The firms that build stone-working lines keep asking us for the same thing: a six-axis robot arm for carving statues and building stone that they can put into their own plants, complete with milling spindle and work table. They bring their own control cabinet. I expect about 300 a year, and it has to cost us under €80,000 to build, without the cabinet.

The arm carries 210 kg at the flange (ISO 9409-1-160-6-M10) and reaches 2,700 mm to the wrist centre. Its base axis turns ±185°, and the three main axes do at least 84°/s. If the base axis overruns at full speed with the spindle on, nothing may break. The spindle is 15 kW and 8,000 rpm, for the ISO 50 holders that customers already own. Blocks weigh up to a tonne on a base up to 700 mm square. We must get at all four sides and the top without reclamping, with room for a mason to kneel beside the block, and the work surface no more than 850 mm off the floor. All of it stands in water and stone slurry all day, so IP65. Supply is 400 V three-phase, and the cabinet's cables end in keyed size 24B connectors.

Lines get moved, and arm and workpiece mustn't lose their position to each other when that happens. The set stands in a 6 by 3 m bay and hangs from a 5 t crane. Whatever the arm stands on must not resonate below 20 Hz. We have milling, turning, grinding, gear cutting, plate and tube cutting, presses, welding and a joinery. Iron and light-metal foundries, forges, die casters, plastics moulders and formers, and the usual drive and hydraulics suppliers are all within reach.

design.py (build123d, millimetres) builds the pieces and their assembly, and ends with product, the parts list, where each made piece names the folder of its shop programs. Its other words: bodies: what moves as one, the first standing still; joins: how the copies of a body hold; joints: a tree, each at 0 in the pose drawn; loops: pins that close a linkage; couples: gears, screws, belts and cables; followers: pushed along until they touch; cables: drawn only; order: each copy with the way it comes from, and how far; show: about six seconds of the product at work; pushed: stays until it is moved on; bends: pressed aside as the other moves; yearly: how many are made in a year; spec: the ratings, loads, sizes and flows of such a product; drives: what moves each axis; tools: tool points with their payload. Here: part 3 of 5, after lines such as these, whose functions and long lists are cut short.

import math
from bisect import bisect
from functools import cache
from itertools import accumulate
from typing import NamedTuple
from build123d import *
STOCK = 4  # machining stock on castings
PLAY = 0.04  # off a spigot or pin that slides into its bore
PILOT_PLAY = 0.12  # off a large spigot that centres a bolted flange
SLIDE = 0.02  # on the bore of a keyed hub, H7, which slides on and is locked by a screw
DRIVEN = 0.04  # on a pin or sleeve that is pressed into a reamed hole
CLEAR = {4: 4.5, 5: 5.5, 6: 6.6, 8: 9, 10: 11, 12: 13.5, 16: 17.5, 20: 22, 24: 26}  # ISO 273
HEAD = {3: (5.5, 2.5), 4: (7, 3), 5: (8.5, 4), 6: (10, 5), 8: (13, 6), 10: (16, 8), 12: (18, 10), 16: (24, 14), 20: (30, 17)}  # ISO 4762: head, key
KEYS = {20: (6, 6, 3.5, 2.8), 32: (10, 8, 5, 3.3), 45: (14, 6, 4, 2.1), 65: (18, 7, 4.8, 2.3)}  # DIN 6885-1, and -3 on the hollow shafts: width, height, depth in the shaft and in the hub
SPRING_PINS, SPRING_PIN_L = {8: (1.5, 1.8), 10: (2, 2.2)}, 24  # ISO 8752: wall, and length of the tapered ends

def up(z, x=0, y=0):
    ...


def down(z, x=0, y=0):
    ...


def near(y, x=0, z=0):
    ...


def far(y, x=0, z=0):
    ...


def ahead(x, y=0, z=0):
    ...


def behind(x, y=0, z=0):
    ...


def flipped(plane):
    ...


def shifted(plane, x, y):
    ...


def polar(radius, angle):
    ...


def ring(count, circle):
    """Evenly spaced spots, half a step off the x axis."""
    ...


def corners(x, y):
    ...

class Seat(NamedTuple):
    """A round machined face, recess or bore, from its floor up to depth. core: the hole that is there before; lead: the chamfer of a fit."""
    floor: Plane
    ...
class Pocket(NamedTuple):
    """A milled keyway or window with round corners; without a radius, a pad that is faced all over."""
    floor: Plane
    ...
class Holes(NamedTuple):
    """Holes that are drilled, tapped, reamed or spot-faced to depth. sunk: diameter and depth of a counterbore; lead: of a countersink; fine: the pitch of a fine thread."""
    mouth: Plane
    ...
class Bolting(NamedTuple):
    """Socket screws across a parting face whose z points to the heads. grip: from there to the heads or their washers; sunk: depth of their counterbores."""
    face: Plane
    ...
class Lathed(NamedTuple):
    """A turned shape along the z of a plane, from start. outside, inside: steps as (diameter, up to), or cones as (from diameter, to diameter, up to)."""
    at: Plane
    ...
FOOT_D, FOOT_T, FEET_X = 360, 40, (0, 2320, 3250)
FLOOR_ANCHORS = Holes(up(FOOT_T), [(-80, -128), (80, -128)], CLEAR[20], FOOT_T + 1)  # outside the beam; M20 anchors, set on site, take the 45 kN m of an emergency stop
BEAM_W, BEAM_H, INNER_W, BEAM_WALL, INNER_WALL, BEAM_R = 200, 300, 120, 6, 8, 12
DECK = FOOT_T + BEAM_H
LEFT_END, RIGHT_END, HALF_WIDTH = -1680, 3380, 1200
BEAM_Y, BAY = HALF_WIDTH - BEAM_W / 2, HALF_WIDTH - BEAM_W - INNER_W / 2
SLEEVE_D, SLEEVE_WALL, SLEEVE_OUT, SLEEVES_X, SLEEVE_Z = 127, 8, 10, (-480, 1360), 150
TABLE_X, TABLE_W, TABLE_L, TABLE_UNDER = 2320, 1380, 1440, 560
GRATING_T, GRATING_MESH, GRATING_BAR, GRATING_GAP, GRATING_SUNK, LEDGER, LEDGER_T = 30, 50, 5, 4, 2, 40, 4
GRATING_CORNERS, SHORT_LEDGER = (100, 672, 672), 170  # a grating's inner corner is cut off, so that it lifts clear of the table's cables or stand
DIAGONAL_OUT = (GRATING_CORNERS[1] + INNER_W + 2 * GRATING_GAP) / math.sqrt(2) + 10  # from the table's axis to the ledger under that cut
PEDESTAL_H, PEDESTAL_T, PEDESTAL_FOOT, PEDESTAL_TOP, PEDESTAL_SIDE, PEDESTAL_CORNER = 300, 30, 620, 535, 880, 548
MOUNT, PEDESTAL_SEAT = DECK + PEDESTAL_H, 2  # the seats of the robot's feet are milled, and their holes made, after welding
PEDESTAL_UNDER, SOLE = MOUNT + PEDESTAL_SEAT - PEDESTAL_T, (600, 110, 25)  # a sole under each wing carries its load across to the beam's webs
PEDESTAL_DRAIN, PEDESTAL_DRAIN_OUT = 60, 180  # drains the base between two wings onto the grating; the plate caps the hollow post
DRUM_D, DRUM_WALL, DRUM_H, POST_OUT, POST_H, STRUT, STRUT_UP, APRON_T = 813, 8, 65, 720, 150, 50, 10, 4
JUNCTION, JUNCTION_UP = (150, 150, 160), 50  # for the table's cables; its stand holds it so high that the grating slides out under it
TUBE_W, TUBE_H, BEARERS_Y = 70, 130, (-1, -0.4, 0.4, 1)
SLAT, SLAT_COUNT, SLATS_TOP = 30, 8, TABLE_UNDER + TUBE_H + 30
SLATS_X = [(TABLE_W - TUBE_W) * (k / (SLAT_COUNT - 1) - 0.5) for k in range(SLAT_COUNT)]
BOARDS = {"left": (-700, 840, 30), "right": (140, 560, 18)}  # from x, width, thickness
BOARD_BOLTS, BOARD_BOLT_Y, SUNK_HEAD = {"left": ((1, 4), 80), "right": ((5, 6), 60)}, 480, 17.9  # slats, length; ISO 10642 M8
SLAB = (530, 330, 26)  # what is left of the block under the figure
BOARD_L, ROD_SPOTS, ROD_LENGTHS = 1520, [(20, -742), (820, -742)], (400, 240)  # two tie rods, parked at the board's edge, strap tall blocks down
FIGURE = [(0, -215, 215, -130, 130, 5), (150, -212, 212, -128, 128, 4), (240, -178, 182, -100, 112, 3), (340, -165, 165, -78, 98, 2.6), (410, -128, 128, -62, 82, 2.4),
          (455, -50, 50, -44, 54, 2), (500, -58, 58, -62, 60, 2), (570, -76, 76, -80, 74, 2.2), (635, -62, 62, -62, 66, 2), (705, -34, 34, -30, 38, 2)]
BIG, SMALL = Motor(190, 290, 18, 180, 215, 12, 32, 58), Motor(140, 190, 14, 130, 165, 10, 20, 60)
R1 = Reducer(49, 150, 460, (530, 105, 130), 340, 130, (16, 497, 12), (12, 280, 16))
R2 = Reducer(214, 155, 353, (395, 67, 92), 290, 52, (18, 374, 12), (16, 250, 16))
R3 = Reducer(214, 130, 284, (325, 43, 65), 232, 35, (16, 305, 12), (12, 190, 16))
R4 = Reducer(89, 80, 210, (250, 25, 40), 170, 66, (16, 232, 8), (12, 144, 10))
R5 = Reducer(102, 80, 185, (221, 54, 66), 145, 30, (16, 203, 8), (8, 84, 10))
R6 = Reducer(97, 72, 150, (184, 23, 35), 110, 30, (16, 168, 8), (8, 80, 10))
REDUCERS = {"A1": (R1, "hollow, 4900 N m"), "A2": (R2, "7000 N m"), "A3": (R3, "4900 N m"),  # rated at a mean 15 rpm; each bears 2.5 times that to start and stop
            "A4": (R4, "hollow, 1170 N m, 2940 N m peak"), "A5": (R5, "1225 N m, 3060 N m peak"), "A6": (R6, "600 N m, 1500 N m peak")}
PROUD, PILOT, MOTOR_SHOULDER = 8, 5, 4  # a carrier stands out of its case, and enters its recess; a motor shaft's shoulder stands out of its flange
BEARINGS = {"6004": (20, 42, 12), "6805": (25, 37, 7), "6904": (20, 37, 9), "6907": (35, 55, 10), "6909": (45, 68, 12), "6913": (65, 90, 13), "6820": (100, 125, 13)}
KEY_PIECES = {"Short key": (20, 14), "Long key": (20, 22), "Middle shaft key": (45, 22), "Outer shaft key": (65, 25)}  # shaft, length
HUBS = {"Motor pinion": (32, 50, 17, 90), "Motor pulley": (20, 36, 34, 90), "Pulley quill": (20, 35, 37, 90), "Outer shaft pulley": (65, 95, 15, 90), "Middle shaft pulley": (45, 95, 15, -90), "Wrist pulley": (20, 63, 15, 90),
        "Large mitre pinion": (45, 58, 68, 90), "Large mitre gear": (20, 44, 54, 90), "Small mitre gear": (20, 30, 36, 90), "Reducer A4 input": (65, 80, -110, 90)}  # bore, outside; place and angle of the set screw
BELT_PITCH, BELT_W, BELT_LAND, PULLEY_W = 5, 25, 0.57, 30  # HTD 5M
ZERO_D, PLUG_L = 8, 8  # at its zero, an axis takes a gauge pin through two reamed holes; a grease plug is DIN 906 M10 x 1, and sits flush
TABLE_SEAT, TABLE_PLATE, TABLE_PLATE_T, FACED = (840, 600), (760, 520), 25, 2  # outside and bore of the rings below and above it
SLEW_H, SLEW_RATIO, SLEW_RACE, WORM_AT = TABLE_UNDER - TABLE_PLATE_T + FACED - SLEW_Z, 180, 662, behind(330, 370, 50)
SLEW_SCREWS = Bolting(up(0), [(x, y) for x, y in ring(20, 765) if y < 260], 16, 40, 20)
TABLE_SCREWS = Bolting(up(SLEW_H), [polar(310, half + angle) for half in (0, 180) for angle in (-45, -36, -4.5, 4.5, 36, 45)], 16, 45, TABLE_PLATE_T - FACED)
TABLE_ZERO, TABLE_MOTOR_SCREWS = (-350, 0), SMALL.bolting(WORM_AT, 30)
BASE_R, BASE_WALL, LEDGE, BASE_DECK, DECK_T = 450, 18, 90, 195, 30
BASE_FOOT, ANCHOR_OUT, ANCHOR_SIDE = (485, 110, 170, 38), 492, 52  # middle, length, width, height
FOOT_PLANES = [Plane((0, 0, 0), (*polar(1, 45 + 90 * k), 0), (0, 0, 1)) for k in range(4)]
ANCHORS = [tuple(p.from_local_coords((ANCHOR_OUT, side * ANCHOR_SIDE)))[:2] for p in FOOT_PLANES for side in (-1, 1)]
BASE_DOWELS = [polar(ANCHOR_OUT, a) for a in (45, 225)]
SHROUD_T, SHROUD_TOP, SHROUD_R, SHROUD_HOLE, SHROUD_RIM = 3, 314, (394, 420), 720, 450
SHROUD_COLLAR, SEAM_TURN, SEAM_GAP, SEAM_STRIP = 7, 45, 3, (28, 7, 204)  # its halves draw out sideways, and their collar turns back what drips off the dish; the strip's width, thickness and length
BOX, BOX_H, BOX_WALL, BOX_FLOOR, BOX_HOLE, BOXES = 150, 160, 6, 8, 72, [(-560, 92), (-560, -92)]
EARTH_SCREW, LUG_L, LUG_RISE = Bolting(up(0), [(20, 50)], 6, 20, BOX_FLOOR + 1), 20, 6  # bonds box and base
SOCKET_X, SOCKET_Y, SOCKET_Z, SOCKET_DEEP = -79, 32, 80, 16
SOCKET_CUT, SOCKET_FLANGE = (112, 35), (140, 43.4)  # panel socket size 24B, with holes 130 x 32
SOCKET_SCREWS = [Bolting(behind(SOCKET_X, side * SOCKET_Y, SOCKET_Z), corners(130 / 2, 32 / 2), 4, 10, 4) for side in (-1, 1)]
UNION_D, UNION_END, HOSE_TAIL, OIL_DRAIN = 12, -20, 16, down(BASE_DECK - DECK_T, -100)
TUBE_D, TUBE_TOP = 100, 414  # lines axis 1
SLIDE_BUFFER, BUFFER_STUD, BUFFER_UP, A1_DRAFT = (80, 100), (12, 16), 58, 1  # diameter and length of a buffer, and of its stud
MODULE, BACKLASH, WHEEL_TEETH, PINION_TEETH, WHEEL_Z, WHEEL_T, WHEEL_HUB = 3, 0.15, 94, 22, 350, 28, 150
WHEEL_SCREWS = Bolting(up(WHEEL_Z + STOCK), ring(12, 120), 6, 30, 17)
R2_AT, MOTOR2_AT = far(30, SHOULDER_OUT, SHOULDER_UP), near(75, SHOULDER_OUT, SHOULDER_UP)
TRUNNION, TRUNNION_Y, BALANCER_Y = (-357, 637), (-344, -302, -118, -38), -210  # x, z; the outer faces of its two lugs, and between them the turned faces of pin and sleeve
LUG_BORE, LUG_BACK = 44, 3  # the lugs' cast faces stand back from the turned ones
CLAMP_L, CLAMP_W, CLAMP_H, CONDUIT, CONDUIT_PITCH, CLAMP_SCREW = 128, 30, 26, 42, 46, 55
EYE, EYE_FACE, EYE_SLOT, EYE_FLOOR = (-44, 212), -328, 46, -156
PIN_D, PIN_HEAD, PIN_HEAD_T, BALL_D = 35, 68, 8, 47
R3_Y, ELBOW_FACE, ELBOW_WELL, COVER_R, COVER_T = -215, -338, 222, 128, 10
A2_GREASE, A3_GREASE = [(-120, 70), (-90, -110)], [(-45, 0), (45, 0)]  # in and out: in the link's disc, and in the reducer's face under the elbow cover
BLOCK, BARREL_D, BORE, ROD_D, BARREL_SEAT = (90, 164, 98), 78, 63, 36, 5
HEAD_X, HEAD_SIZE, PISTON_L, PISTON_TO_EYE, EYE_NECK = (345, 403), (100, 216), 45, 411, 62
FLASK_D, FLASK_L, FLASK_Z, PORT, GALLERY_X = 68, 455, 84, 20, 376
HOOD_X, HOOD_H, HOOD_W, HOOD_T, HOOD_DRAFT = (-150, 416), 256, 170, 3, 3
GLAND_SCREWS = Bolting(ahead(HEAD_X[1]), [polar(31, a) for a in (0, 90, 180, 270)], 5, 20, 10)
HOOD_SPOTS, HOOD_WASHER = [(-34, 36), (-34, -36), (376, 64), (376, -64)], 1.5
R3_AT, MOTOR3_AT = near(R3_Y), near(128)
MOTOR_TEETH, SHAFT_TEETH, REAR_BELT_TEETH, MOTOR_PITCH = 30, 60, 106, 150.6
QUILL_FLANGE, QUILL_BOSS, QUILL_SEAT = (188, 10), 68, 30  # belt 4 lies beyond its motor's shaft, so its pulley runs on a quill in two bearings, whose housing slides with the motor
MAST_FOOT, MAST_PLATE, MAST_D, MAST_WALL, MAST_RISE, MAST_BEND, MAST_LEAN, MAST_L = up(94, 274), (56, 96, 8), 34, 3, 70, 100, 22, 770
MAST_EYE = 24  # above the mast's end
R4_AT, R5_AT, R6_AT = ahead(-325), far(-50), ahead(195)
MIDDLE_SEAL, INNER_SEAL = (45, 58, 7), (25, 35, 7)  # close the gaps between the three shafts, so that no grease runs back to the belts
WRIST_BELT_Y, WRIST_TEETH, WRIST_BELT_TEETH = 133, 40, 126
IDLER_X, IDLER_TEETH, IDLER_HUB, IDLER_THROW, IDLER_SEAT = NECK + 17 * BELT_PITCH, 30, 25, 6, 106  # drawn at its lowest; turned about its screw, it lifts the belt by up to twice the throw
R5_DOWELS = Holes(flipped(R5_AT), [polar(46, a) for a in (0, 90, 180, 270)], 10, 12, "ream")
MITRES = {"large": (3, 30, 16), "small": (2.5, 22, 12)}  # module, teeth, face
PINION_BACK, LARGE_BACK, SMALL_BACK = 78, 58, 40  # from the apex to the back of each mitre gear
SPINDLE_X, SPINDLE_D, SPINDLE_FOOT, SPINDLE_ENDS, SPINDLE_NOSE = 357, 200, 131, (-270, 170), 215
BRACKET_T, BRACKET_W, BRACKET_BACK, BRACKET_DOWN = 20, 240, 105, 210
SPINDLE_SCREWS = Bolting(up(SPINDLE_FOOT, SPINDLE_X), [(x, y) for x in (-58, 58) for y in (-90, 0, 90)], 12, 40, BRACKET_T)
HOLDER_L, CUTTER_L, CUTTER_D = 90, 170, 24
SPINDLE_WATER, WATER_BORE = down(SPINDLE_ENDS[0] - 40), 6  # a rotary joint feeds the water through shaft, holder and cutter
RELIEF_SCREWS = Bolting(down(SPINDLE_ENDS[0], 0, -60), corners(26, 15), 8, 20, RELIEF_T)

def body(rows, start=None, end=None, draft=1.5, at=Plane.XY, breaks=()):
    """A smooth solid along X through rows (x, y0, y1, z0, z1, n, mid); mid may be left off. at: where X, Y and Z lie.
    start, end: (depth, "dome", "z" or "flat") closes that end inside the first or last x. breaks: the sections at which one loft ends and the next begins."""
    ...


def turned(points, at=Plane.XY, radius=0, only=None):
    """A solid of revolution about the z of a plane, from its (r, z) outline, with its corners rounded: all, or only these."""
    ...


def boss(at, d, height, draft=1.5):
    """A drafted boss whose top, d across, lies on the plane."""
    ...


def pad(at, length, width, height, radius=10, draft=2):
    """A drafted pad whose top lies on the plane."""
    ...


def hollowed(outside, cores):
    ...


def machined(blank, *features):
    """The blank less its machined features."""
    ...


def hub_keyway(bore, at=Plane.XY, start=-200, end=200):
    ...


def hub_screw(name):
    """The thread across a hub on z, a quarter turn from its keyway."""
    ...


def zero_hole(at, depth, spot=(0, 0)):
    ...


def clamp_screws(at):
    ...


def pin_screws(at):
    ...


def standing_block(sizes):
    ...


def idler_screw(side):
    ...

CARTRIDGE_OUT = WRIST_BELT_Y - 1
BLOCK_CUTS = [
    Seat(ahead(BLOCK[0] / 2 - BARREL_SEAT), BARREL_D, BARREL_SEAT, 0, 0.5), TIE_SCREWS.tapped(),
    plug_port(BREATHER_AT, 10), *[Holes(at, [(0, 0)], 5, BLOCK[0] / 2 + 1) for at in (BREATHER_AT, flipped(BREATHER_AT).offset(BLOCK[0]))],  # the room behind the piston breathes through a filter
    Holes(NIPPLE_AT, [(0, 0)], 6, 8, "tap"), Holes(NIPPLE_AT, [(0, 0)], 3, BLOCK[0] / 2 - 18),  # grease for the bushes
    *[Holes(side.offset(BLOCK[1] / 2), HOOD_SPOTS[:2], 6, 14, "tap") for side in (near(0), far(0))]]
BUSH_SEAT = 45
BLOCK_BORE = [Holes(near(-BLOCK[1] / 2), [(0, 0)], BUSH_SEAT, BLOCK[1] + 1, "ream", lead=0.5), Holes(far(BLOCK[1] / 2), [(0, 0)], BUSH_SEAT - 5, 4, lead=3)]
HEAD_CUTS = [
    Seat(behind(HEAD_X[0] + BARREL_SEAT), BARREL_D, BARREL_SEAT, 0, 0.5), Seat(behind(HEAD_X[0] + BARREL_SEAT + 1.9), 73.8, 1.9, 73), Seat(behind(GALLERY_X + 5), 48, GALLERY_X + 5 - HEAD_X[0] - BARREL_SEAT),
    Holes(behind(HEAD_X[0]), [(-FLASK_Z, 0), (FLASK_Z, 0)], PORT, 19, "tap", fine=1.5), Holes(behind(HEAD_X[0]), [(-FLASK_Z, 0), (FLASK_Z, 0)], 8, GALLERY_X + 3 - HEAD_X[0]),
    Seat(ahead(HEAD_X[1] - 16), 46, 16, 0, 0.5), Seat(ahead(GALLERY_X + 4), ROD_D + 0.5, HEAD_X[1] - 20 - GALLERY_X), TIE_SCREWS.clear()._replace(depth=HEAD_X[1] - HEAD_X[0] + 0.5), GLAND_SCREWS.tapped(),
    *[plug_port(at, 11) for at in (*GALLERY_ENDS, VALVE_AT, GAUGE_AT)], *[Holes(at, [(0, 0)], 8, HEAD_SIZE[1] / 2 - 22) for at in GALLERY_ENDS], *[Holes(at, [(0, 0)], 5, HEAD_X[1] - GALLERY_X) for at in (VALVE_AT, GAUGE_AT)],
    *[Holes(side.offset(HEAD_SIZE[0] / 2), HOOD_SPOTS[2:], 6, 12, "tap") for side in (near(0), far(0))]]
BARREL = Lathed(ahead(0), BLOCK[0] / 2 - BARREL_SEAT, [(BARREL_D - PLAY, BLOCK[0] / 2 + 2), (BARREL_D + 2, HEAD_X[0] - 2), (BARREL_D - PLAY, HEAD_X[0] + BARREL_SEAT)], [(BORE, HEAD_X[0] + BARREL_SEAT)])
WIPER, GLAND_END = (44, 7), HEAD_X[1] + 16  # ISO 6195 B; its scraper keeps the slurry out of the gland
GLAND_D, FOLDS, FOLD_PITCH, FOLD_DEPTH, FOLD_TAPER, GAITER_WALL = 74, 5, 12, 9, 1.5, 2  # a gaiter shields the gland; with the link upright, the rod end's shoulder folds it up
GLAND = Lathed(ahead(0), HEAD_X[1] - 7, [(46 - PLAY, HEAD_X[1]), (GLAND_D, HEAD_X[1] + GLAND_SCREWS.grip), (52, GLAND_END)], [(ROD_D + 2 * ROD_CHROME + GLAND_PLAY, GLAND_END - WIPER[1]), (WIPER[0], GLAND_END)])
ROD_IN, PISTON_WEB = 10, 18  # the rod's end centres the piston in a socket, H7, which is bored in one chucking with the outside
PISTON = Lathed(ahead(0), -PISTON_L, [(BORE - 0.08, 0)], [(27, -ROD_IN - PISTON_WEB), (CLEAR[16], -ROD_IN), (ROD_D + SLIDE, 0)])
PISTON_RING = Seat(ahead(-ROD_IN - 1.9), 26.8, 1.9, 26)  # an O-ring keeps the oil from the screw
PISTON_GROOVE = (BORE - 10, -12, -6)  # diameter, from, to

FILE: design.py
SEAL_GRIP, LIP_GRIP = 0.8, 1  # a free hydraulic seal stands this far over both diameters that it seals, and a free lip this far inside its shaft
ROD = Lathed(ahead(0), -ROD_IN, [(ROD_D, PISTON_TO_EYE - EYE_NECK)], edge=1)
PISTON_SCREW = Bolting(behind(-ROD_IN), [(0, 0)], 16, 45, PISTON_WEB)
ROD_CUTS = [PISTON_SCREW.tapped(), Holes(ahead(PISTON_TO_EYE - EYE_NECK), [(0, 0)], 24, 42, "tap")]
BUSH_FLANGE = (TRUNNION_Y[2] - TRUNNION_Y[1] - BLOCK[1]) / 2 - 0.25
BUSH = Lathed(Plane.XY, -40, [(BUSH_SEAT + 0.05, 0), (56, BUSH_FLANGE)], [(PIN_D + 0.06, BUSH_FLANGE)])
TRUNNION_PIN = Lathed(Plane.XY, TRUNNION_Y[0] - TRUNNION_Y[3] + 4, [(PIN_D - PLAY, TRUNNION_Y[0] - TRUNNION_Y[1]), (LUG_BORE - PLAY, 0), (PIN_HEAD, PIN_HEAD_T)], edge=1)
TRUNNION_SLEEVE = Lathed(Plane.XY, TRUNNION_Y[2] - TRUNNION_Y[3], [(LUG_BORE + DRIVEN, 0), (56, 6)], [(PIN_D + SLIDE, 6)])
EYE_PIN = Lathed(Plane.XY, EYE_FACE - EYE_FLOOR + 3, [(PIN_D - PLAY, 0), (PIN_HEAD, PIN_HEAD_T)], edge=1)


def make_trunnion_block():
    with BuildPart() as block:
        Box(*BLOCK)
    return machined(machined(block.part, BLOCK_BORE[0]), BLOCK_BORE[1], *BLOCK_CUTS)


def make_cylinder_head():
    with BuildPart() as head:
        with BuildSketch(ahead(HEAD_X[0])):
            Rectangle(HEAD_SIZE[1], HEAD_SIZE[0])
        extrude(amount=HEAD_X[1] - HEAD_X[0])
    return machined(head.part, *HEAD_CUTS)


def make_barrel():
    return BARREL.solid()

def make_rod_gland():
    return machined(GLAND.solid(), GLAND_SCREWS.clear())


def make_piston():
    d, start, end = PISTON_GROOVE
    with BuildPart() as piston:
        add(PISTON.solid())
        add(sleeve(d, BORE + 1, start, end, ahead(0), 0), mode=Mode.SUBTRACT)
    return machined(piston.part, PISTON_RING)


def make_piston_rod():
    return machined(ROD.solid(), *ROD_CUTS)


def make_trunnion_bush():
    return BUSH.solid()


def make_trunnion_pin():
    return machined(TRUNNION_PIN.solid(), pin_screws(Plane.XY).clear())


def make_trunnion_sleeve():
    return TRUNNION_SLEEVE.solid()


def make_eye_pin():
    return machined(EYE_PIN.solid(), pin_screws(Plane.XY).clear())


def hood_form(inset=0, past=0):
    """One half of the counterbalance's cover as a solid, from the middle plane outward."""
    top = up(HOOD_W / 2 - inset, sum(HOOD_X) / 2)
    shrink = 2 * inset + HOOD_W * math.tan(math.radians(HOOD_DRAFT))
    with BuildPart() as form:
        add(pad(top, HOOD_X[1] - HOOD_X[0] - shrink, HOOD_H - shrink, HOOD_W / 2 - inset + past, 30 - inset, HOOD_DRAFT))
        fillet(faces().sort_by(Axis.Z)[-1].edges(), 22 - inset)
    return form.part


HOOD_CUTS = [Holes(up(HOOD_W / 2), [(0, 0)], 60, HOOD_T + 1), Holes(up(HOOD_W / 2), HOOD_SPOTS, CLEAR[6], HOOD_T + 1), Holes(ahead(HOOD_X[1] + 1), [(0, 0)], 80, HOOD_T + 6),
             Holes(ahead(HOOD_X[1] + 1), [(0, -FLASK_Z), (0, FLASK_Z)], 24, HOOD_T + 4), Holes(behind(HOOD_X[0] - 1), [(0, -FLASK_Z), (0, 0), (0, FLASK_Z)], 24, HOOD_T + 4)]  # for the gauge, and to reach the filling valve, gas valves and grease nipple


def make_balancer_cover():
    return machined(hollowed(hood_form(past=-0.5), hood_form(HOOD_T)), *HOOD_CUTS)


# ---------------------------------------------------------------- platform, pedestal and table


def box_section(width, height, wall, radius, length):
    """Hollow section along x, from its middle."""
    with BuildPart() as bar:
        with BuildSketch(Plane.YZ):
            RectangleRounded(width, height, radius)
            RectangleRounded(width - 2 * wall, height - 2 * wall, radius - wall, mode=Mode.SUBTRACT)
        extrude(amount=length / 2, both=True)
    return bar.part


def sleeve(inside, outside, start, end, at=Plane.XY, edge=0.5):
    return Lathed(at, start, [(outside, end)], [(inside, end)], edge).solid()


PLATFORM_X, TABLE_TUBE_X = (LEFT_END + RIGHT_END) / 2, (TABLE_W - TUBE_W) / 2
SECTIONS = {  # width, height, wall, corner radius, length
    "long beam": (BEAM_W, BEAM_H, BEAM_WALL, BEAM_R, RIGHT_END - LEFT_END),
    "end beam": (BEAM_W, BEAM_H, BEAM_WALL, BEAM_R, 2 * (HALF_WIDTH - BEAM_W)),
    "spine beam": (INNER_W, BEAM_H, INNER_WALL, BEAM_R, RIGHT_END - LEFT_END - 2 * BEAM_W),
    "cross beam": (INNER_W, BEAM_H, INNER_WALL, BEAM_R, BAY),
    "pedestal post": (INNER_W, INNER_W, 10, 20, PEDESTAL_UNDER - DECK),
    "table post": (INNER_W - 20, INNER_W - 20, 6, 12, POST_H),
    "table strut": (STRUT, STRUT, 4, 8, round(POST_OUT * math.sqrt(2) - INNER_W + 20, 1)),
    "diagonal ledger": (STRUT, STRUT, 4, 8, 2 * DIAGONAL_OUT - INNER_W * math.sqrt(2)),
    "table side": (TUBE_W, TUBE_H, 5, 10, TABLE_L),
    "table bearer": (TUBE_W, TUBE_H, 5, 10, TABLE_W - 2 * TUBE_W),
    "table slat": (SLAT, SLAT, 3, 6, TABLE_L)}
SLEEVE_HOLES = Holes(near(-BEAM_W / 2), [(x - PLATFORM_X, SLEEVE_Z - FOOT_T - BEAM_H / 2) for x in SLEEVES_X], SLEEVE_D + 0.2, BEAM_W + 1)
SLAT_HOLES = Holes(up(SLAT / 2), [(-BOARD_BOLT_Y, 0), (BOARD_BOLT_Y, 0)], CLEAR[8], SLAT + 1)
PEDESTAL_TOOLING = Holes(up(PEDESTAL_T), [polar(300, 90 * k) for k in range(4)], 8, PEDESTAL_T + 1)  # hold it while it is milled, and drain it afterwards
PEDESTAL_CUTS = [*[Pocket(shifted(p, BASE_FOOT[0] + 10, 0).offset(PEDESTAL_T - PEDESTAL_SEAT), BASE_FOOT[1] + 40, BASE_FOOT[2] + 14, PEDESTAL_SEAT, 10.5) for p in FOOT_PLANES],
                 Holes(up(PEDESTAL_T - PEDESTAL_SEAT), ANCHORS, 24, PEDESTAL_T + 6, "tap"), Holes(up(PEDESTAL_T - PEDESTAL_SEAT), BASE_DOWELS, 20, PEDESTAL_T, "ream")]
TABLE_SEAT_CUTS = [Seat(up(0), TABLE_SEAT[0] + 4, FACED, SLEW_RACE - 8), SLEW_SCREWS.tapped(TABLE_PLATE_T - FACED)]
TABLE_PLATE_CUTS = [Seat(down(SLEW_H), SLEW_RACE + 4, FACED, TABLE_PLATE[1]), TABLE_SCREWS.clear(), zero_hole(up(SLEW_H + TABLE_SCREWS.grip), TABLE_PLATE_T + 1, TABLE_ZERO)]
TABLE_SEAT_TOOLING, TABLE_PLATE_TOOLING = (Holes(at, ring(4, circle), 8, TABLE_PLATE_T + 1) for at, circle in ((up(FACED), 622), (down(SLEW_H - FACED), 725)))


def make_long_beam():
    return machined(box_section(*SECTIONS["long beam"]), SLEEVE_HOLES)


def make_end_beam():
    return box_section(*SECTIONS["end beam"])


def make_spine_beam():
    return box_section(*SECTIONS["spine beam"])


def make_cross_beam():
    return box_section(*SECTIONS["cross beam"])


def make_pedestal_post():
    return box_section(*SECTIONS["pedestal post"])


def make_table_post():
    return box_section(*SECTIONS["table post"])


def make_table_strut():
    return box_section(*SECTIONS["table strut"])


def make_table_side():
    return box_section(*SECTIONS["table side"])


def make_table_bearer():
    return box_section(*SECTIONS["table bearer"])


def make_table_slat():
    return machined(box_section(*SECTIONS["table slat"]), SLAT_HOLES)


def make_lifting_sleeve():
    return sleeve(SLEEVE_D - 2 * SLEEVE_WALL, SLEEVE_D, -BEAM_W / 2 - SLEEVE_OUT, BEAM_W / 2 + SLEEVE_OUT, edge=0)


def make_table_drum():
    return sleeve(DRUM_D - 2 * DRUM_WALL, DRUM_D, 0, DRUM_H, edge=0)


def table_ring(sizes, z):
    outside, bore = sizes
    return sleeve(bore, outside, z, z + TABLE_PLATE_T, edge=0)


def make_table_seat():
    return machined(table_ring(TABLE_SEAT, FACED - TABLE_PLATE_T), TABLE_SEAT_TOOLING, *TABLE_SEAT_CUTS)


def make_table_plate():
    return machined(table_ring(TABLE_PLATE, SLEW_H - FACED), TABLE_PLATE_TOOLING, *TABLE_PLATE_CUTS)


def make_table_apron():
    """Lies on the struts round the drum, and is notched for the posts."""
    middle, post = POST_OUT / math.sqrt(2), SECTIONS["table post"][0] + 2
    with BuildPart() as apron:
        with BuildSketch():
            Rectangle(round(2 * middle + STRUT), round(2 * middle + STRUT))
            Circle(DRUM_D / 2 + 1, mode=Mode.SUBTRACT)
            with Locations(*corners(round(middle), round(middle))):
                Rectangle(post, post, mode=Mode.SUBTRACT)
        extrude(amount=APRON_T)
    return apron.part


def angle_bar(length):
    with BuildPart() as bar:
        with BuildSketch(Plane.YZ):
            Polygon((0, 0), (LEDGER, 0), (LEDGER, LEDGER_T), (LEDGER_T, LEDGER_T), (LEDGER_T, LEDGER), (0, LEDGER), align=None)
        extrude(amount=length / 2, both=True)
    return bar.part


def make_ledger():
    return angle_bar(BAY - LEDGER)


def make_short_ledger():
    return angle_bar(SHORT_LEDGER)


def make_diagonal_ledger():
    """Mitred at both ends; its +y side is the longer."""
    *sizes, length = SECTIONS["diagonal ledger"]
    with BuildPart() as ledger:
        add(box_section(*sizes, length + 2 * STRUT))
        for side in (-1, 1):
            split(bisect_by=Plane((side * length / 2, 0, 0), z_dir=(-side, 1, 0)))
    return ledger.part


def make_platform_foot():
    with BuildPart() as foot:
        with BuildSketch():
            Circle(FOOT_D / 2)
        extrude(amount=FOOT_T)
    return machined(foot.part, FLOOR_ANCHORS)


def make_pedestal_wing():
    with BuildPart() as wing:
        with BuildSketch():
            Polygon((INNER_W / 2, SOLE[2]), (PEDESTAL_FOOT, SOLE[2]), (PEDESTAL_TOP, PEDESTAL_UNDER - DECK), (INNER_W / 2, PEDESTAL_UNDER - DECK), align=None)
        extrude(amount=PEDESTAL_T)
    return wing.part


def make_pedestal_sole():
    return standing_block(SOLE)


def pedestal_outline():
    with BuildSketch() as outline:
        Rectangle(PEDESTAL_SIDE, PEDESTAL_SIDE)
        Rectangle(2 * PEDESTAL_CORNER, 2 * PEDESTAL_CORNER, rotation=45, mode=Mode.INTERSECT)
        with Locations((PEDESTAL_DRAIN_OUT, 0)):
            Circle(PEDESTAL_DRAIN / 2, mode=Mode.SUBTRACT)
    return outline.face()


def make_pedestal_plate():
    with BuildPart() as top:
        extrude(pedestal_outline(), amount=PEDESTAL_T, dir=(0, 0, 1))
    return machined(top.part, PEDESTAL_TOOLING, *PEDESTAL_CUTS)


def board_holes(side):
    """Countersunk holes over the slats that a board is bolted to; the left board also has those of the tie rods."""
    (start, _, thickness), (slats, _) = BOARDS[side], BOARD_BOLTS[side]
    bolts = Holes(up(thickness), [(SLATS_X[k] - start, y) for k in slats for y in (-BOARD_BOLT_Y, BOARD_BOLT_Y)], CLEAR[8], thickness + 1, lead=(SUNK_HEAD - CLEAR[8]) / 2)
    return [bolts, Holes(up(thickness), ROD_SPOTS, CLEAR[12], thickness + 1)] if side == "left" else [bolts]


def table_board(side):
    _, width, thickness = BOARDS[side]
    with BuildPart() as board:
        with BuildSketch():
            Rectangle(width, BOARD_L, align=(Align.MIN, Align.CENTER))
        extrude(amount=thickness)
    return machined(board.part, *board_holes(side))


def make_work_board():
    return table_board("left")


def make_side_board():
    return table_board("right")


# ---------------------------------------------------------------- bought parts


def grating(bay, corner):
    """Alike on both faces. Its corner at +x, -y is cut off, and has an edge bar like the other sides."""
    length, width = bay[1] - bay[0] - 2 * GRATING_GAP, BAY - 2 * GRATING_GAP
    along, across = round(length / GRATING_MESH / 1.5), round(width / GRATING_MESH)
    dx, dy, x, y = (length - GRATING_BAR) / along, (width - GRATING_BAR) / across, length / 2, width / 2
    outline = Wire.make_polygon([(-x, -y), (x - corner, -y), (x, corner - y), (x, y), (-x, y)])
    inside = Face(outline.offset_2d(-GRATING_BAR, Kind.INTERSECTION))
    openings = [Face.make_rect(dx - GRATING_BAR, dy - GRATING_BAR, Plane(at)) & inside for at in GridLocations(dx, dy, along, across).locations]
    return Solid.extrude(Face(outline, [opening.face().outer_wire() for opening in openings if opening and opening.area > 100]), (0, 0, GRATING_T))


def make_lashing_point():
    with BuildPart() as point:
        add(pad(up(10), 130, 110, 10, 8, 0))
        add(turned([(0, 10), (34, 10), (30, 34), (0, 40)], radius=4))
    return point.part


def make_stone_figure():
    upright = Plane((0, 0, 0), (0, 0, 1), (0, 1, 0))
    with BuildPart() as figure:
        add([body(FIGURE, end=(40, "dome"), draft=0, at=upright), pad(up(SLAB[2], 20), *SLAB, 20, 0)])
        for side in (-1, 1):  # arms and legs
            add(turned([(0, -40), (52, -40), (54, 40), (42, 210), (0, 210)], Plane((side * 120, -10, 350), z_dir=(side * 0.12, -0.42, -1)), 30))
            add(turned([(0, -30), (66, -30), (58, 170), (0, 170)], Plane((side * 172, -52, 166), z_dir=(-side, -0.16, 0.04)), 40))
    return figure.part


def hexagon(across, start, end):
    with BuildSketch(up(start)) as outline:
        RegularPolygon(across / 2, 6, major_radius=False)
    return Solid.extrude(outline.sketch.face(), (0, 0, end - start))


@cache
def cap_screw(m, length):
    head, key = HEAD[m]
    with BuildPart() as screw:
        add(Lathed(Plane.XY, -length, [(m - 1.2, m, 0.6 - length), (m, 0), (head, 0.9 * m), (head, 0.88 * head, m)], edge=0).solid())
        add(hexagon(key, 0.45 * m, m), mode=Mode.SUBTRACT)
    return screw.part


def sunk_screw(length):
    with BuildPart() as screw:
        add(Lathed(Plane.XY, -length, [(6.4, 8, 0.8 - length), (8, (8 - SUNK_HEAD) / 2), (8, SUNK_HEAD, 0)], edge=0).solid())
        add(hexagon(5, -3.5, 0), mode=Mode.SUBTRACT)
    return screw.part


def make_anchor_bolt():
    with BuildPart() as bolt:
        add(Lathed(Plane.XY, -70, [(24, 0)], edge=0.6).solid())
        add(hexagon(36, 0, 15))
    return bolt.part


def make_floor_anchor():
    """Stud, washer and nut; the stud's length in the floor is left off."""
    with BuildPart() as anchor:
        add([Lathed(Plane.XY, -FOOT_T, [(20, 0), (37, 3), (20, 45)], edge=0.5).solid(), hexagon(30, 3, 21)])
    return anchor.part


def make_junction_box():
    length, width, height = JUNCTION
    with BuildPart() as box:
        add([pad(up(height), *JUNCTION, 6, 0), pad(near(-width / 2 - 4, 0, height / 2), length - 16, height - 16, 5, 6, 0)])
        add([pad(up(60, 0, width / 2 + 30), 50, 62, 50, 4, 0), pad(up(64, 0, width / 2 + 70), 60, 40, 64 + JUNCTION_UP, 4, 0)])
        add(pad(up(height - 2), length - 4, width - 4, height - 4, 4, 0), mode=Mode.SUBTRACT)
    return box.part


SLEW_TAPS = [TABLE_SCREWS.tapped(), TABLE_MOTOR_SCREWS.tapped()]


def make_slewing_housing():
    with BuildPart() as housing:
        add([Lathed(Plane.XY, 0, [(800, SLEW_SCREWS.grip), (730, SLEW_H - 14)], edge=1).solid(), boss(flipped(WORM_AT), 96, 560, 0), pad(flipped(WORM_AT), SMALL.side, SMALL.side, 30, 10, 0)])
        add(Lathed(Plane.XY, 0, [(SLEW_RACE, 34.9), (SLEW_RACE + 32, 65.1), (SLEW_RACE, SLEW_H)], edge=0).solid(), mode=Mode.SUBTRACT)
        add(Lathed(WORM_AT, 0, [(SMALL.pilot, STOCK), (35.1, 249.9), (52, 410.1), (35.1, 500)], edge=0).solid(), mode=Mode.SUBTRACT)
    return machined(housing.part, SLEW_SCREWS.clear(), SLEW_TAPS[1], zero_hole(up(SLEW_H - 14), 10, TABLE_ZERO))


def make_slewing_ring():
    """Its rim is the worm wheel; teeth and balls are left off."""
    race = SLEW_RACE - PILOT_PLAY
    return machined(Lathed(Plane.XY, 4, [(race, 35), (race + 29.6, 65), (race, SLEW_H)], [(580, SLEW_H)], 0.5).solid(), SLEW_TAPS[0])


def make_slewing_worm():
    with BuildPart() as worm:
        add(Lathed(Plane.XY, 7, [(35, 250), (48, 410), (35, 498)]).solid())
        add([boss(down(0), SMALL.shaft, SMALL.reach + 2, 0), hub_keyway(SMALL.shaft, Plane.XY, 0, SMALL.reach)], mode=Mode.SUBTRACT)
    return worm.part


def make_diamond_pin():
    """A dowel whose upper end bears on two lands only, which lie across its x."""
    with BuildPart() as pin:
        add(dowel(20, 60))
        with BuildSketch(up(PEDESTAL_T - PEDESTAL_SEAT)):
            Circle(11)
            Polygon((7, 0), (2.5, 10.5), (-2.5, 10.5), (-7, 0), (-2.5, -10.5), (2.5, -10.5), align=None, mode=Mode.SUBTRACT)
        extrude(amount=40, mode=Mode.SUBTRACT)
    return pin.part


def nut(m, across, height):
    with BuildPart() as piece:
        add(hexagon(across, 0, height))
        Cylinder(m / 2, 3 * height, mode=Mode.SUBTRACT)
    return piece.part


def washer(bore, d, thickness):
    return sleeve(bore, d, 0, thickness, edge=0)


def dowel(d, length):
    return Lathed(Plane.XY, 0, [(d, length)], edge=d / 10).solid()


def spring_pin(d):
    """A slotted pin as it sits in its hole; it gives where the holes of two pieces aren't quite in line."""
    wall, taper = SPRING_PINS[d]
    with BuildPart() as pin:
        add(Lathed(Plane.XY, 0, [(d - wall, d, taper), (d, SPRING_PIN_L - taper), (d, d - wall, SPRING_PIN_L)], [(d - 2 * wall, SPRING_PIN_L)], 0).solid())
        with Locations((0, d / 2, SPRING_PIN_L / 2)):
            Box(0.12 * d, d, SPRING_PIN_L, mode=Mode.SUBTRACT)
    return pin.part


def standoff(m, across, length, stud):
    with BuildPart() as piece:
        add(hexagon(across, 0, length))
        add(Lathed(Plane.XY, -stud, [(m, 0)], edge=0).solid())
        add(boss(up(length), m, 3 * m, 0), mode=Mode.SUBTRACT)
    return piece.part


def parallel_key(key):
    d, length = KEY_PIECES[key]
    width, height, _, _ = KEYS[d]
    return Pocket(Plane.XY, length - 0.02, width - 0.02, height, width / 2 - 0.01).solids()[0]


def headless_screw(d, length, key):
    """A set screw or a taper plug, below its top face."""
    with BuildPart() as screw:
        add(Lathed(Plane.XY, -length, [(d - 2, d, 1 - length), (d, 0)], edge=0).solid())
        add(hexagon(key, -length / 2, 0), mode=Mode.SUBTRACT)
    return screw.part


def torus(radius, ball, z):
    return Solid.make_torus(radius, ball, up(z))


def bearing_ring(size, outer):
    bore, d, width = BEARINGS[size]
    third, balls = (d - bore) / 3, ((d + bore) / 4, (d - bore) * 0.14)
    with BuildPart() as piece:
        add(sleeve(d - third, d, 0, width) if outer else sleeve(bore, bore + third, 0, width))
        add(torus(balls[0], balls[1] + 0.06 * (not outer), width / 2), mode=Mode.ADD if outer else Mode.SUBTRACT)
    return piece.part


def shaft_key(d, z0, z1):
    """The key that a bought shaft comes with."""
    width, height, depth, _ = KEYS[d]
    return Pocket(Plane((d / 2 - depth, 0, (z0 + z1) / 2), (0, 0, 1), (1, 0, 0)), z1 - z0, width - 0.04, height, width / 2 - 0.02).solids()[0]


# Grease passes through the back of a reducer's case or through its carrier; where it would run out along the input, the case has a seal
CASE_WAYS = {R1: ring(2, 300), R2: A2_GREASE, R4: ring(2, 120), R6: ring(2, 80)}
INPUT_SEALS = {unit: (unit.shaft, unit.shaft + 12, 6) for unit in (R3, R5)}
A3_PORTS = [Holes(Plane.XY, A3_GREASE, 10, PLUG_L + 2, "tap", fine=1), Holes(Plane.XY, A3_GREASE, 6, R3.length)]
CARRIER_CUTS = {R1: [Holes(Plane.XY, [(OIL_DRAIN.origin.X, 0)], 8, R1.length)], R3: A3_PORTS, R5: [R5_DOWELS._replace(mouth=Plane.XY, depth=14)]}


def reducer_rows(unit, more=0):
    """The two rows of balls of the output bearing."""
    ball = (unit.body - unit.carrier) / 7
    return [torus(unit.carrier / 2 + ball / 2, ball + more, -z) for z in (PROUD + 10 + ball, unit.length - 10 - ball)]


def reducer_case(unit):
    d, front, rear = unit.flange
    with BuildPart() as case:
        add(Lathed(Plane.XY, -unit.length, [(unit.body - PILOT_PLAY, -rear), (d, -front), (unit.body - PILOT_PLAY, -PROUD)], [(INPUT_SEALS[unit][1] if unit in INPUT_SEALS else unit.shaft + 1, 6 - unit.length), (unit.carrier + 1, -PROUD - 7), (unit.carrier + 16, -PROUD)], 1).solid())
        add(reducer_rows(unit, 0.1), mode=Mode.SUBTRACT)
    return machined(case.part, unit.case_bolting(Plane.XY, 0).clear()._replace(depth=rear - front + 0.01), Holes(down(-unit.length), CASE_WAYS.get(unit, []), 8, 6))


def carrier_holes(unit):
    count, circle, m = unit.carrier_screws
    return Holes(Plane.XY, ring(count, circle), m, 2 * m, "tap")


def reducer_carrier(unit):
    with BuildPart() as carrier:
        add(sleeve(unit.shaft + 1, unit.carrier - PILOT_PLAY, 7 - unit.length, 0, edge=1))
        if unit in (R3, R6):
            add(boss(Plane.XY, unit.shaft + 6, 6, 0))  # closed at its face
        add(reducer_rows(unit, 0.25), mode=Mode.SUBTRACT)
    return machined(carrier.part, carrier_holes(unit), *CARRIER_CUTS.get(unit, []))


def reducer_bearing(unit):
    with BuildPart() as rows:
        add(reducer_rows(unit))
        add(sleeve(unit.carrier + 0.3, unit.carrier + 0.8, *sorted(row.center().Z for row in reducer_rows(unit)), edge=0))
    return rows.part


def lip_seal(shaft, d, width):
    """A radial seal on z = 0, with its lip as it is before the shaft spreads it."""
    return turned([(d / 2, 0), (d / 2, width), (d / 2 - 2, width), (d / 2 - 2, 2), (shaft / 2 + 3, 2), (shaft / 2 + 1.5, width - 0.5), (shaft / 2 - LIP_GRIP, width - 1), (shaft / 2 - LIP_GRIP, width - 3), (shaft / 2 + 1, 0)])


def reducer_input(axis):
    """Each reducer's input, with its hollow, socket or keyed end."""
    motor2, motor3 = MOTOR2_AT.origin.Y - R2_AT.origin.Y, R3_Y - MOTOR3_AT.origin.Y
    with BuildPart() as shaft:
        if axis == "A1":
            add(Lathed(Plane.XY, BASE_DECK - WHEEL_Z - STOCK, [(WHEEL_HUB - PLAY, -R1.length - 1), (R1.shaft, -2)], [(TUBE_D + 6, -2)]).solid())
            add(WHEEL_TAPS.solids(), mode=Mode.SUBTRACT)
        elif axis == "A2":
            add(Lathed(Plane.XY, 1 - R2.length, [(R2.shaft, motor2 - 7)]).solid())
            add([boss(up(motor2), BIG.shaft, BIG.reach + 2, 0), hub_keyway(BIG.shaft, Plane.XY, motor2 - BIG.reach, motor2)], mode=Mode.SUBTRACT)
        elif axis == "A3":
            add(Lathed(Plane.XY, motor3 + 7, [(52, motor3 + 70), (28, -R3.length - 10), (R3.shaft, -8)]).solid())  # draws out on the motor's side, past the wrist's shafts, and so frees the reducer
            add([boss(down(motor3), BIG.shaft, BIG.reach + 2, 0), hub_keyway(BIG.shaft, Plane.XY, motor3, motor3 + BIG.reach)], mode=Mode.SUBTRACT)
        elif axis == "A4":
            add(Lathed(Plane.XY, -R4.length - 40, [(80, -R4.length - 1), (R4.shaft, -2)], [(65 + SLIDE, -R4.length - 5), (52, -2 - MIDDLE_SEAL[2]), (MIDDLE_SEAL[1], -2)]).solid())
            add([hub_keyway(65, Plane.XY, -200, -R4.length - 5), *hub_screw("Reducer A4 input").solids()], mode=Mode.SUBTRACT)
        else:
            shoulder, seat = (-CARTRIDGE_OUT - R5_AT.origin.Y, PULLEY_W + 1) if axis == "A5" else (SMALL_BACK - R6_AT.origin.X, 19)
            add(Lathed(Plane.XY, shoulder - seat, [(20, shoulder), (REDUCERS[axis][0].shaft, -8)]).solid())
            add(shaft_key(20, shoulder - seat + 2, shoulder - 2))
    return shaft.part


WHEEL_TAPS = Holes(down(BASE_DECK - WHEEL_Z - STOCK), WHEEL_SCREWS.spots, WHEEL_SCREWS.m, 16, "tap")


def motor_layout(motor):
    """Bore, and where stator, brake and resolver lie along the housing."""
    at = lambda *shares: [round(-motor.length * share) for share in shares]
    return round(0.8 * motor.side), at(0.56, 0.16), at(0.76, 0.62), at(0.96, 0.88)


def motor_plugs(motor):
    """Power and resolver plug, on the -y side of the housing."""
    return [Plane((side * 0.17 * motor.side, -motor.side / 2 - 26, -0.72 * motor.length), (1, 0, 0), (0, -1, 0)) for side in (-1, 1)]


def motor_housing(motor):
    bore, _, brake, resolver = motor_layout(motor)
    rear, notch = brake[0] - 18, motor.circle / math.sqrt(8) - HEAD[motor.m][0] / 2 - 3
    with BuildPart() as housing:
        add(pad(Plane.XY, motor.side, motor.side, motor.flange, 10, 0))
        for z0, z1, less in ((-motor.flange, -0.2 * motor.length, 2), (-0.2 * motor.length, -0.55 * motor.length, 8), (-0.55 * motor.length, rear, 2)):
            with BuildSketch(up(z0)):
                Rectangle(motor.side - less, 2 * notch)
                Rectangle(2 * notch, motor.side - less)
                chamfer([v for v in vertices() if max(abs(v.X), abs(v.Y)) > notch + 1], 7)
            extrude(amount=z1 - z0)
        add(turned([(0, rear), (0.46 * motor.side, rear), (0.44 * motor.side, -motor.length), (0, -motor.length)], radius=4))
        add(Lathed(Plane.XY, 0, [(motor.pilot - PILOT_PLAY, 3.5)]).solid())
        add([boss(at, d, 32, 0) for at, d in zip(motor_plugs(motor), (34, 26))])
        journal = motor.shaft + 5
        add(Lathed(Plane.XY, resolver[0], [(60, resolver[1]), (2 * journal, brake[0]), (bore, -22), (2 * journal, -6), (journal + 1, 4)], edge=0).solid(), mode=Mode.SUBTRACT)
    return machined(housing.part, motor.bolting(Plane.XY, 0).clear()._replace(depth=motor.flange + 0.01))


def motor_stator(motor):
    bore, (start, end), _, _ = motor_layout(motor)
    return Lathed(Plane.XY, start, [(bore - 12, start + 12), (bore, end - 12), (bore - 12, end)], [(0.66 * bore, start + 12), (0.6 * bore, end - 12), (0.66 * bore, end)], 3).solid()


def motor_rotor(motor):
    bore, (start, end), brake, resolver = motor_layout(motor)
    journal, disc = motor.shaft + 5, sum(brake) / 2
    with BuildPart() as rotor:
        add(Lathed(Plane.XY, resolver[0] + 2, [(30 - 6, resolver[1]), (journal, disc - 3), (0.7 * bore, disc + 3), (journal, start + 12), (0.6 * bore - 2, end - 12), (journal, MOTOR_SHOULDER), (motor.shaft, motor.reach)]).solid())
        add(shaft_key(motor.shaft, 8, motor.reach - 2))
    return rotor.part


def motor_brake(motor):
    bore, _, (start, end), _ = motor_layout(motor)
    disc = (start + end) / 2
    return Lathed(Plane.XY, start, [(bore, end)], [(motor.shaft + 12, disc - 3.3), (0.7 * bore + 2, disc + 3.3), (motor.shaft + 12, end)]).solid()


def motor_resolver(motor):
    return sleeve(25, 60, *motor_layout(motor)[3])


def motor_bearing(motor):
    journal = motor.shaft + 5
    return sleeve(journal + 0.1, 2 * journal, 0, 12)


def toothed_rim(teeth, flanged):
    """The rim of an HTD 5M pulley, from z = 0."""
    radius, edge = teeth * BELT_PITCH / math.tau - BELT_LAND, 1.5 * flanged
    with BuildPart() as rim:
        add(Lathed(Plane.XY, 0, [*[(2 * radius + 8, edge)] * flanged, (2 * radius, PULLEY_W - edge), *[(2 * radius + 8, PULLEY_W)] * flanged]).solid())
        add([Solid.make_box(3, 3.2, PULLEY_W - 2 * edge, Plane(at * Pos(radius - 2.2, -1.6, edge))) for at in PolarLocations(0, teeth).locations], mode=Mode.SUBTRACT)
    return rim.part


def pulley(name, teeth, flanged=False, hub=0):
    """A keyed pulley, with a long hub above or else a short collar below."""
    bore = HUBS[name][0]
    with BuildPart() as piece:
        add(toothed_rim(teeth, flanged))
        add(boss(up(PULLEY_W + hub), HUBS[name][1], hub, 0) if hub else boss(Plane.XY, bore + 7, 1, 0))
        add([Lathed(Plane.XY, -2, [(bore + SLIDE, PULLEY_W + hub)], edge=0).solid(), hub_keyway(bore)], mode=Mode.SUBTRACT)
    return machined(piece.part, hub_screw(name))


def make_quill_pulley():
    with BuildPart() as piece:
        add([toothed_rim(MOTOR_TEETH, False), boss(Plane.XY, QUILL_SEAT + 9, 1, 0)])
        Cylinder(QUILL_SEAT / 2, 3 * PULLEY_W, mode=Mode.SUBTRACT)
    return piece.part


def make_idler_hub():
    """The eccentric hub of a belt tensioner; its screw lies on +x."""
    screw = idler_screw(Plane.XY)
    with BuildPart() as hub:
        add(Lathed(Plane.XY, IDLER_SEAT, [(IDLER_HUB, IDLER_SEAT + screw.grip)]).solid())
        add(torus(IDLER_HUB / 2 + 1, 2.5, WRIST_BELT_Y + PULLEY_W / 2))
    return machined(hub.part, screw._replace(spots=[(IDLER_THROW, 0)]).clear())


def make_idler_wheel():
    with BuildPart() as wheel:
        add(Pos(0, 0, WRIST_BELT_Y) * toothed_rim(IDLER_TEETH, True))
        add([boss(up(WRIST_BELT_Y + PULLEY_W), IDLER_HUB + 1.5, PULLEY_W, 0), torus(IDLER_HUB / 2 + 1, 2.55, WRIST_BELT_Y + PULLEY_W / 2)], mode=Mode.SUBTRACT)
    return wheel.part


def belt(first, second, apart, teeth):
    """An HTD 5M belt round a pulley at the origin and one on +x, each with so many teeth."""
    r1, r2 = (n * BELT_PITCH / math.tau for n in (first, second))
    lean = math.asin((r1 - r2) / apart)
    wrap, run = r1 * (math.pi / 2 + lean), apart * math.cos(lean)
    half = wrap + run + r2 * (math.pi / 2 - lean)

    def point(s, out):
        s, side = (s % (2 * half), 1) if s % (2 * half) <= half else (-s % (2 * half), -1)
        x, radius, turn, straight = (0, r1, min(s, wrap) / r1, max(s - wrap, 0)) if s < wrap + run else (apart, r2, math.pi - (half - s) / r2, 0)
        return Vector(x - (radius + out) * math.cos(turn) + straight * math.cos(lean), side * ((radius + out) * math.sin(turn) - straight * math.sin(lean)))

    land, back = 0.06 - BELT_LAND, 1.2
    inside = Wire.make_polygon([point(2 * half * k / teeth + u, land - h) for k in range(teeth) for u, h in ((-1.4, 0), (-0.9, 1.9), (0.9, 1.9), (1.4, 0))])
    a, b, c, d = (point(s, back) for s in (wrap, wrap + run, -wrap - run, -wrap))
    outside = Wire([Edge.make_line(a, b), Edge.make_three_point_arc(b, point(half, back), c), Edge.make_line(c, d), Edge.make_three_point_arc(d, point(0, back), a)])
    return Solid.extrude(Face(outside, [inside]).moved(Pos(0, 0, (PULLEY_W - BELT_W) / 2)), (0, 0, BELT_W))


def mitre_gear(name, size, back):
    """A ground mitre gear with its apex at the origin, its back at +z and a tooth on +x."""
    (module, teeth, face), (bore, hub, *_) = MITRES[size], HUBS[name]
    pitch, cos = module * teeth / 2, math.sqrt(0.5)
    toe = 1 - face * cos / pitch
    on_cone = lambda height, share=1: ((pitch + height * cos) * share, (pitch - height * cos) * share)
    root, tip, hole = -1.25 * module, module, (bore + SLIDE) / 2
    with BuildPart() as gear:
        add(turned([(hole, on_cone(root - 1, toe)[1]), on_cone(root - 1, toe), on_cone(tip, toe), on_cone(tip), on_cone(root - 3), (hub / 2, on_cone(root - 3)[1]), (hub / 2, back - 0.5), (hub / 2 - 0.5, back),
                    (hole + 0.5, back), (hole, back - 0.5)]))
        flank = [(h * module, (math.pi / 4 + w) * module + 0.12) for h, w in ((-1.25, -0.36), (-0.5, -0.16), (0, 0), (0.6, 0.27), (1.3, 0.66))]
        outline = lambda share: Wire.make_polygon([Vector(on_cone(h)[0], side * w, on_cone(h)[1]) * share for side in (1, -1) for h, w in flank[::side]])
        gap = Solid.make_loft([outline(toe - 0.05), outline(1.05)], ruled=True)
        add([gap.moved(Rot(0, 0, (k + 0.5) * 360 / teeth)) for k in range(teeth)] + [hub_keyway(bore)], mode=Mode.SUBTRACT)
    return machined(gear.part, hub_screw(name))


def twin_clamp(*holes):
    """One half of a twin clamp, or with wider holes of a guide in which the conduit slides."""
    with BuildPart() as clamp:
        add(pad(up(CLAMP_H), CLAMP_L, CLAMP_W, CLAMP_H, 5, 0))
        add([boss(near(-CLAMP_W, side * CONDUIT_PITCH / 2, CLAMP_H), hole, 2 * CLAMP_W, 0) for side, hole in zip((-1, 1), holes)], mode=Mode.SUBTRACT)
    return machined(clamp.part, Holes(up(CLAMP_H), clamp_screws(Plane.XY).spots, CLEAR[8], CLAMP_H + 1))


def buffer_pad(sizes, bolting):
    """Polyurethane on a steel sole, which takes the screws."""
    return machined(pad(up(sizes[2]), *sizes, 3, 0), bolting.clear())


def make_slide_buffer():
    return Lathed(Plane.XY, -BUFFER_STUD[1], [(BUFFER_STUD[0], 0), SLIDE_BUFFER], edge=1).solid()

def make_seam_strip():
    """An H section, which takes the edges of both halves of the shroud."""
    width, thickness, length = SEAM_STRIP
    with BuildPart() as strip:
        with BuildSketch():
            Rectangle(width, thickness)
            with GridLocations(width + SEAM_GAP, 0, 2, 1):
                Rectangle(width, SHROUD_T, mode=Mode.SUBTRACT)
        extrude(amount=length / 2, both=True)
    return strip.part


def panel_socket(*inserts):
    """A keyed rectangular panel socket, size 24B. An insert is its middle, its rows and columns of contacts, their pitches and their diameter."""
    length, width = SOCKET_CUT
    with BuildPart() as socket:
        add(pad(up(4), *SOCKET_FLANGE, 4, 4, 0))
        add([pad(up(28), length + 8, width + 6, 24, 5, 0), pad(down(-SOCKET_DEEP), length - 2, width - 2, SOCKET_DEEP, 6, 0)])
        add(pad(up(28), length - 2, width - 2, 16, 3, 0), mode=Mode.SUBTRACT)
        add([boss(up(24, x + at.position.X, at.position.Y), d, 12, 0) for x, rows, columns, pitches, d in inserts for at in GridLocations(*pitches, rows, columns).locations])
    return machined(socket.part, SOCKET_SCREWS[0]._replace(face=Plane.XY).clear())


def make_earth_lug():
    with BuildPart() as lug:
        add(sleeve(6.4, 12, 0, 1, edge=0))
        add([Solid.make_box(3, 4, 1, up(0, -7.5, -2)), Solid.make_box(1, 4, LUG_RISE, up(0, -7.5, -2)), boss(behind(-LUG_L, 0, LUG_RISE), 6, LUG_L - 6.5, 0)])
    return lug.part


def hose_tail(at):
    """A barbed tail for a hose of 8 bore, along the plane's z."""
    return Lathed(at, 0, [(8, HOSE_TAIL - 12), *[(9, 7.8, HOSE_TAIL - less) for less in (8, 4, 0)]], [(6, HOSE_TAIL)], 0).solid()


def bulkhead_union():
    with BuildPart() as union:
        add([hexagon(17, 0, 8), Lathed(Plane.XY, UNION_END, [(UNION_D, 0), (14, 34)]).solid(), hose_tail(down(UNION_END))])
        Cylinder(3, 68, mode=Mode.SUBTRACT)
    return union.part


def make_drain_tail():
    with BuildPart() as tail:
        add([hexagon(14, 0, 6), Lathed(Plane.XY, -PLUG_L, [(10, 0)]).solid(), hose_tail(up(6))])
        Cylinder(3, 2 * PLUG_L + 12, mode=Mode.SUBTRACT)
    return tail.part


def blanking_plug(hole):
    return Lathed(Plane.XY, -10, [(hole - 2, hole + 0.6, -7), (hole + 0.6, 0), (hole + 8, 3)], edge=1).solid()


def make_mast_eye():
    """A plug in the mast's end, with a ring through which the water hose slides."""
    with BuildPart() as eye:
        add(Lathed(Plane.XY, -30, [(MAST_D - 2 * MAST_WALL + 0.1, 0), (MAST_D, 6)]).solid())
        add(Solid.make_torus(16, 5, far(0, 0, MAST_EYE)))
    return eye.part


def grommet(ways):
    """A cup that seals the hole in a box's floor; each cable is held in a hole of its own."""
    with BuildPart() as cup:
        add(Lathed(Plane.XY, -BASE_WALL / 2 - 3, [(BOX_HOLE - 4, 1), (BOX_HOLE + 0.6, BOX_FLOOR + 2), (BOX_HOLE + 8, BOX_FLOOR + 5)], edge=1).solid())
        add([boss(up(BOX_FLOOR + 5), BOX_HOLE - 9, BOX_FLOOR + 2 + BASE_WALL / 2, 0), *[boss(up(0, *spot), d, BASE_WALL, 0) for spot, d in ways]], mode=Mode.SUBTRACT)
    return cup.part


def make_accumulator():
    return Lathed(Plane.XY, -16, [(PORT, 0), (36, 8), (FLASK_D, FLASK_L), (18, FLASK_L + 14)], edge=2).solid()


def screw_plug(collar, height):
    with BuildPart() as plug:
        add(Lathed(Plane.XY, -8, [(10, 0), (collar, height)]).solid())
        add(hexagon(5, height - 5, height), mode=Mode.SUBTRACT)
    return plug.part


def make_grease_nipple():
    with BuildPart() as nipple:
        add([Lathed(Plane.XY, -5.5, [(6, 3), (6, 4.9, 4.4), (4.9, 5.8), (4.9, 6.5, 6.8), (6.5, 7.9), (6.5, 3.2, 10.5)], edge=0).solid(), hexagon(7, 0, 3)])
        add(boss(down(-5.5), 2.5, 8.5, 0), mode=Mode.SUBTRACT)
    return nipple.part


def make_rod_gaiter():
    """Its collar grips the gland's flange, and its nose rides on the rod."""
    folds = [(GLAND_D / 2 - FOLD_TAPER * (k // 2) - FOLD_DEPTH * (k % 2), GLAND_END + k * FOLD_PITCH / 2) for k in range(2 * FOLDS - 1)]
    inside = [(GLAND_D / 2, HEAD_X[1]), *folds, *[(ROD_D / 2 + 0.3, folds[-1][1] + FOLD_PITCH / 2 + x) for x in (0, GAITER_WALL)]]
    return turned(inside + [(r + GAITER_WALL, x) for r, x in inside[::-1]], ahead(0))


def make_rod_end():
    """Its eye lies at the origin, across y."""
    with BuildPart() as end:
        add(Lathed(behind(0), 25, [(24, 30, EYE_NECK - 14), (ROD_D + 6, EYE_NECK), (24, EYE_NECK + 36)]).solid())
        add(Lathed(near(0), -14, [(82, 14)], edge=2).solid())
        Sphere(BALL_D / 2 + 0.02, mode=Mode.SUBTRACT)
    return end.part


def make_rod_end_ball():
    with BuildPart() as ball:
        Sphere(BALL_D / 2)
        Cylinder(PIN_D / 2, BALL_D, mode=Mode.SUBTRACT)
        Box(BALL_D, BALL_D, 30, mode=Mode.INTERSECT)
    return ball.part


def make_breather():
    with BuildPart() as breather:
        add([Lathed(Plane.XY, -PLUG_L, [(10, 0), (12, 4), (12, 9, 14)]).solid(), hexagon(14, 0, 4)])
        add(boss(down(-PLUG_L), 5, 20, 0), mode=Mode.SUBTRACT)
    return breather.part


def make_pressure_gauge():
    with BuildPart() as gauge:
        add([Lathed(Plane.XY, -PLUG_L, [(10, 0), (12, 18), (40, 40)], edge=1).solid(), hexagon(14, 0, 17)])
        add([boss(down(-PLUG_L), 3, 20, 0), boss(up(40), 35, 1.5, 0)], mode=Mode.SUBTRACT)
    return gauge.part


SPINDLE_TAPS = Holes(Plane((0, SPINDLE_FOOT, 0), (1, 0, 0), (0, 1, 0)), SPINDLE_SCREWS.spots, SPINDLE_SCREWS.m, 22, "tap")
SPINDLE_PLUG = Plane((0, -SPINDLE_D / 2 - 30, SPINDLE_ENDS[0] + CLAMP_H), (1, 0, 0), (0, -1, 0))  # a hybrid plug: power, sensors and two air couplings
TAPER, DOG_W, DOG_IN = [(69.85, 0), (40.2, -101.7)], 25.4, 36.5  # ISO 50: diameter, from the gauge line; its two drive dogs
STUD_AT, STUD_HEAD, STUD_NECK = SPINDLE_NOSE + TAPER[1][1], (28, -34, -25), 21  # DIN 69872 pull stud: its head's diameter, from, to
GRIPPER_Z, GRIPPER_D, GRIPPER_OPENS, FINGERS = 62, 38, 4.5, (0, 90, 180, 270)


def drive_dogs(z, height, more=0):
    return [pad(up(z + height, side * (DOG_IN + 8)), 16 + more, DOG_W + more, height, 1, 0) for side in (-1, 1)]


def make_spindle_housing():
    rear, front = SPINDLE_ENDS
    with BuildPart() as housing:
        add(Lathed(Plane.XY, rear, [(SPINDLE_D - 14, rear + 90), (SPINDLE_D, front - 30), (SPINDLE_D + 10, front), (SPINDLE_D - 30, 150, SPINDLE_NOSE - 8)], edge=4).solid())
        add(pad(SPINDLE_TAPS.mouth, 150, BRACKET_W - 10, 66, 10, 0))
        add([boss(SPINDLE_PLUG, 50, 46, 0), boss(SPINDLE_WATER, 50, 42, 0), hose_tail(SPINDLE_WATER)])
        for angle in (60, 240):  # two nozzles, aimed at the cutter's teeth
            foot = Vector(*polar(SPINDLE_D / 2 - 6, angle), front)
            mouth = Plane(foot, z_dir=Vector(0, 0, SPINDLE_NOSE + HOLDER_L + CUTTER_L - 30) - foot).offset(50)
            add(boss(mouth, 12, 58, 0))
            add(boss(mouth, 4, 56, 0), mode=Mode.SUBTRACT)
        add(Lathed(Plane.XY, SPINDLE_WATER.origin.Z, [(WATER_BORE, rear + 20), (61, rear + 70), (91, 60), (111, SPINDLE_NOSE)], edge=0).solid(), mode=Mode.SUBTRACT)
    return machined(housing.part, SPINDLE_TAPS, RELIEF_SCREWS.tapped())


def make_spindle_shaft():
    (mouth, _), (end, _) = TAPER
    with BuildPart() as shaft:
        add(Lathed(Plane.XY, SPINDLE_ENDS[0] + 21, [(60, SPINDLE_ENDS[0] + 71), (90, 61), (110, SPINDLE_NOSE)]).solid())
        add(drive_dogs(SPINDLE_NOSE, 12.5))
        add(Lathed(Plane.XY, SPINDLE_ENDS[0], [(WATER_BORE, GRIPPER_Z), (GRIPPER_D + 2 * GRIPPER_OPENS + 1, STUD_AT - 13), (end, STUD_AT), (end, mouth, SPINDLE_NOSE)], edge=0).solid(), mode=Mode.SUBTRACT)
    return shaft.part


def make_spindle_gripper():
    """One of four fingers that close behind the pull stud's head; disc springs draw them in, and air pushes them out to let it go."""
    head, _, end = STUD_HEAD
    outside, pocket, hook, shoulder = GRIPPER_D / 2, head / 2 + 0.3, STUD_NECK / 2 + 0.1, STUD_AT + end
    with BuildPart() as finger:
        with BuildSketch(Plane.XZ.rotated((0, 0, -30))):
            Polygon((pocket, GRIPPER_Z), (outside, GRIPPER_Z), (outside, shoulder + 8), (pocket, shoulder + 8), (hook, shoulder + 3), (hook, shoulder), (pocket, shoulder), align=None)
        revolve(axis=Axis.Z, revolution_arc=60)
    return finger.part


def make_pull_stud():
    head, start, end = STUD_HEAD
    return Lathed(Plane.XY, start, [(head - 6, head, start + 5), (head, end), (STUD_NECK, -5), (36, 0), (24, 34)], [(WATER_BORE, 34)]).solid()


def make_tool_holder():
    (mouth, _), (end, depth) = TAPER
    with BuildPart() as holder:
        add(Lathed(Plane.XY, depth, [(end, mouth, 0), (mouth, 3), (97.5, 19), (68, 48, HOLDER_L)], [(24, depth + 36), (WATER_BORE, HOLDER_L - 24), (21, HOLDER_L)], 0.5).solid())
        add(drive_dogs(0, 19, 0.3), mode=Mode.SUBTRACT)
    return holder.part
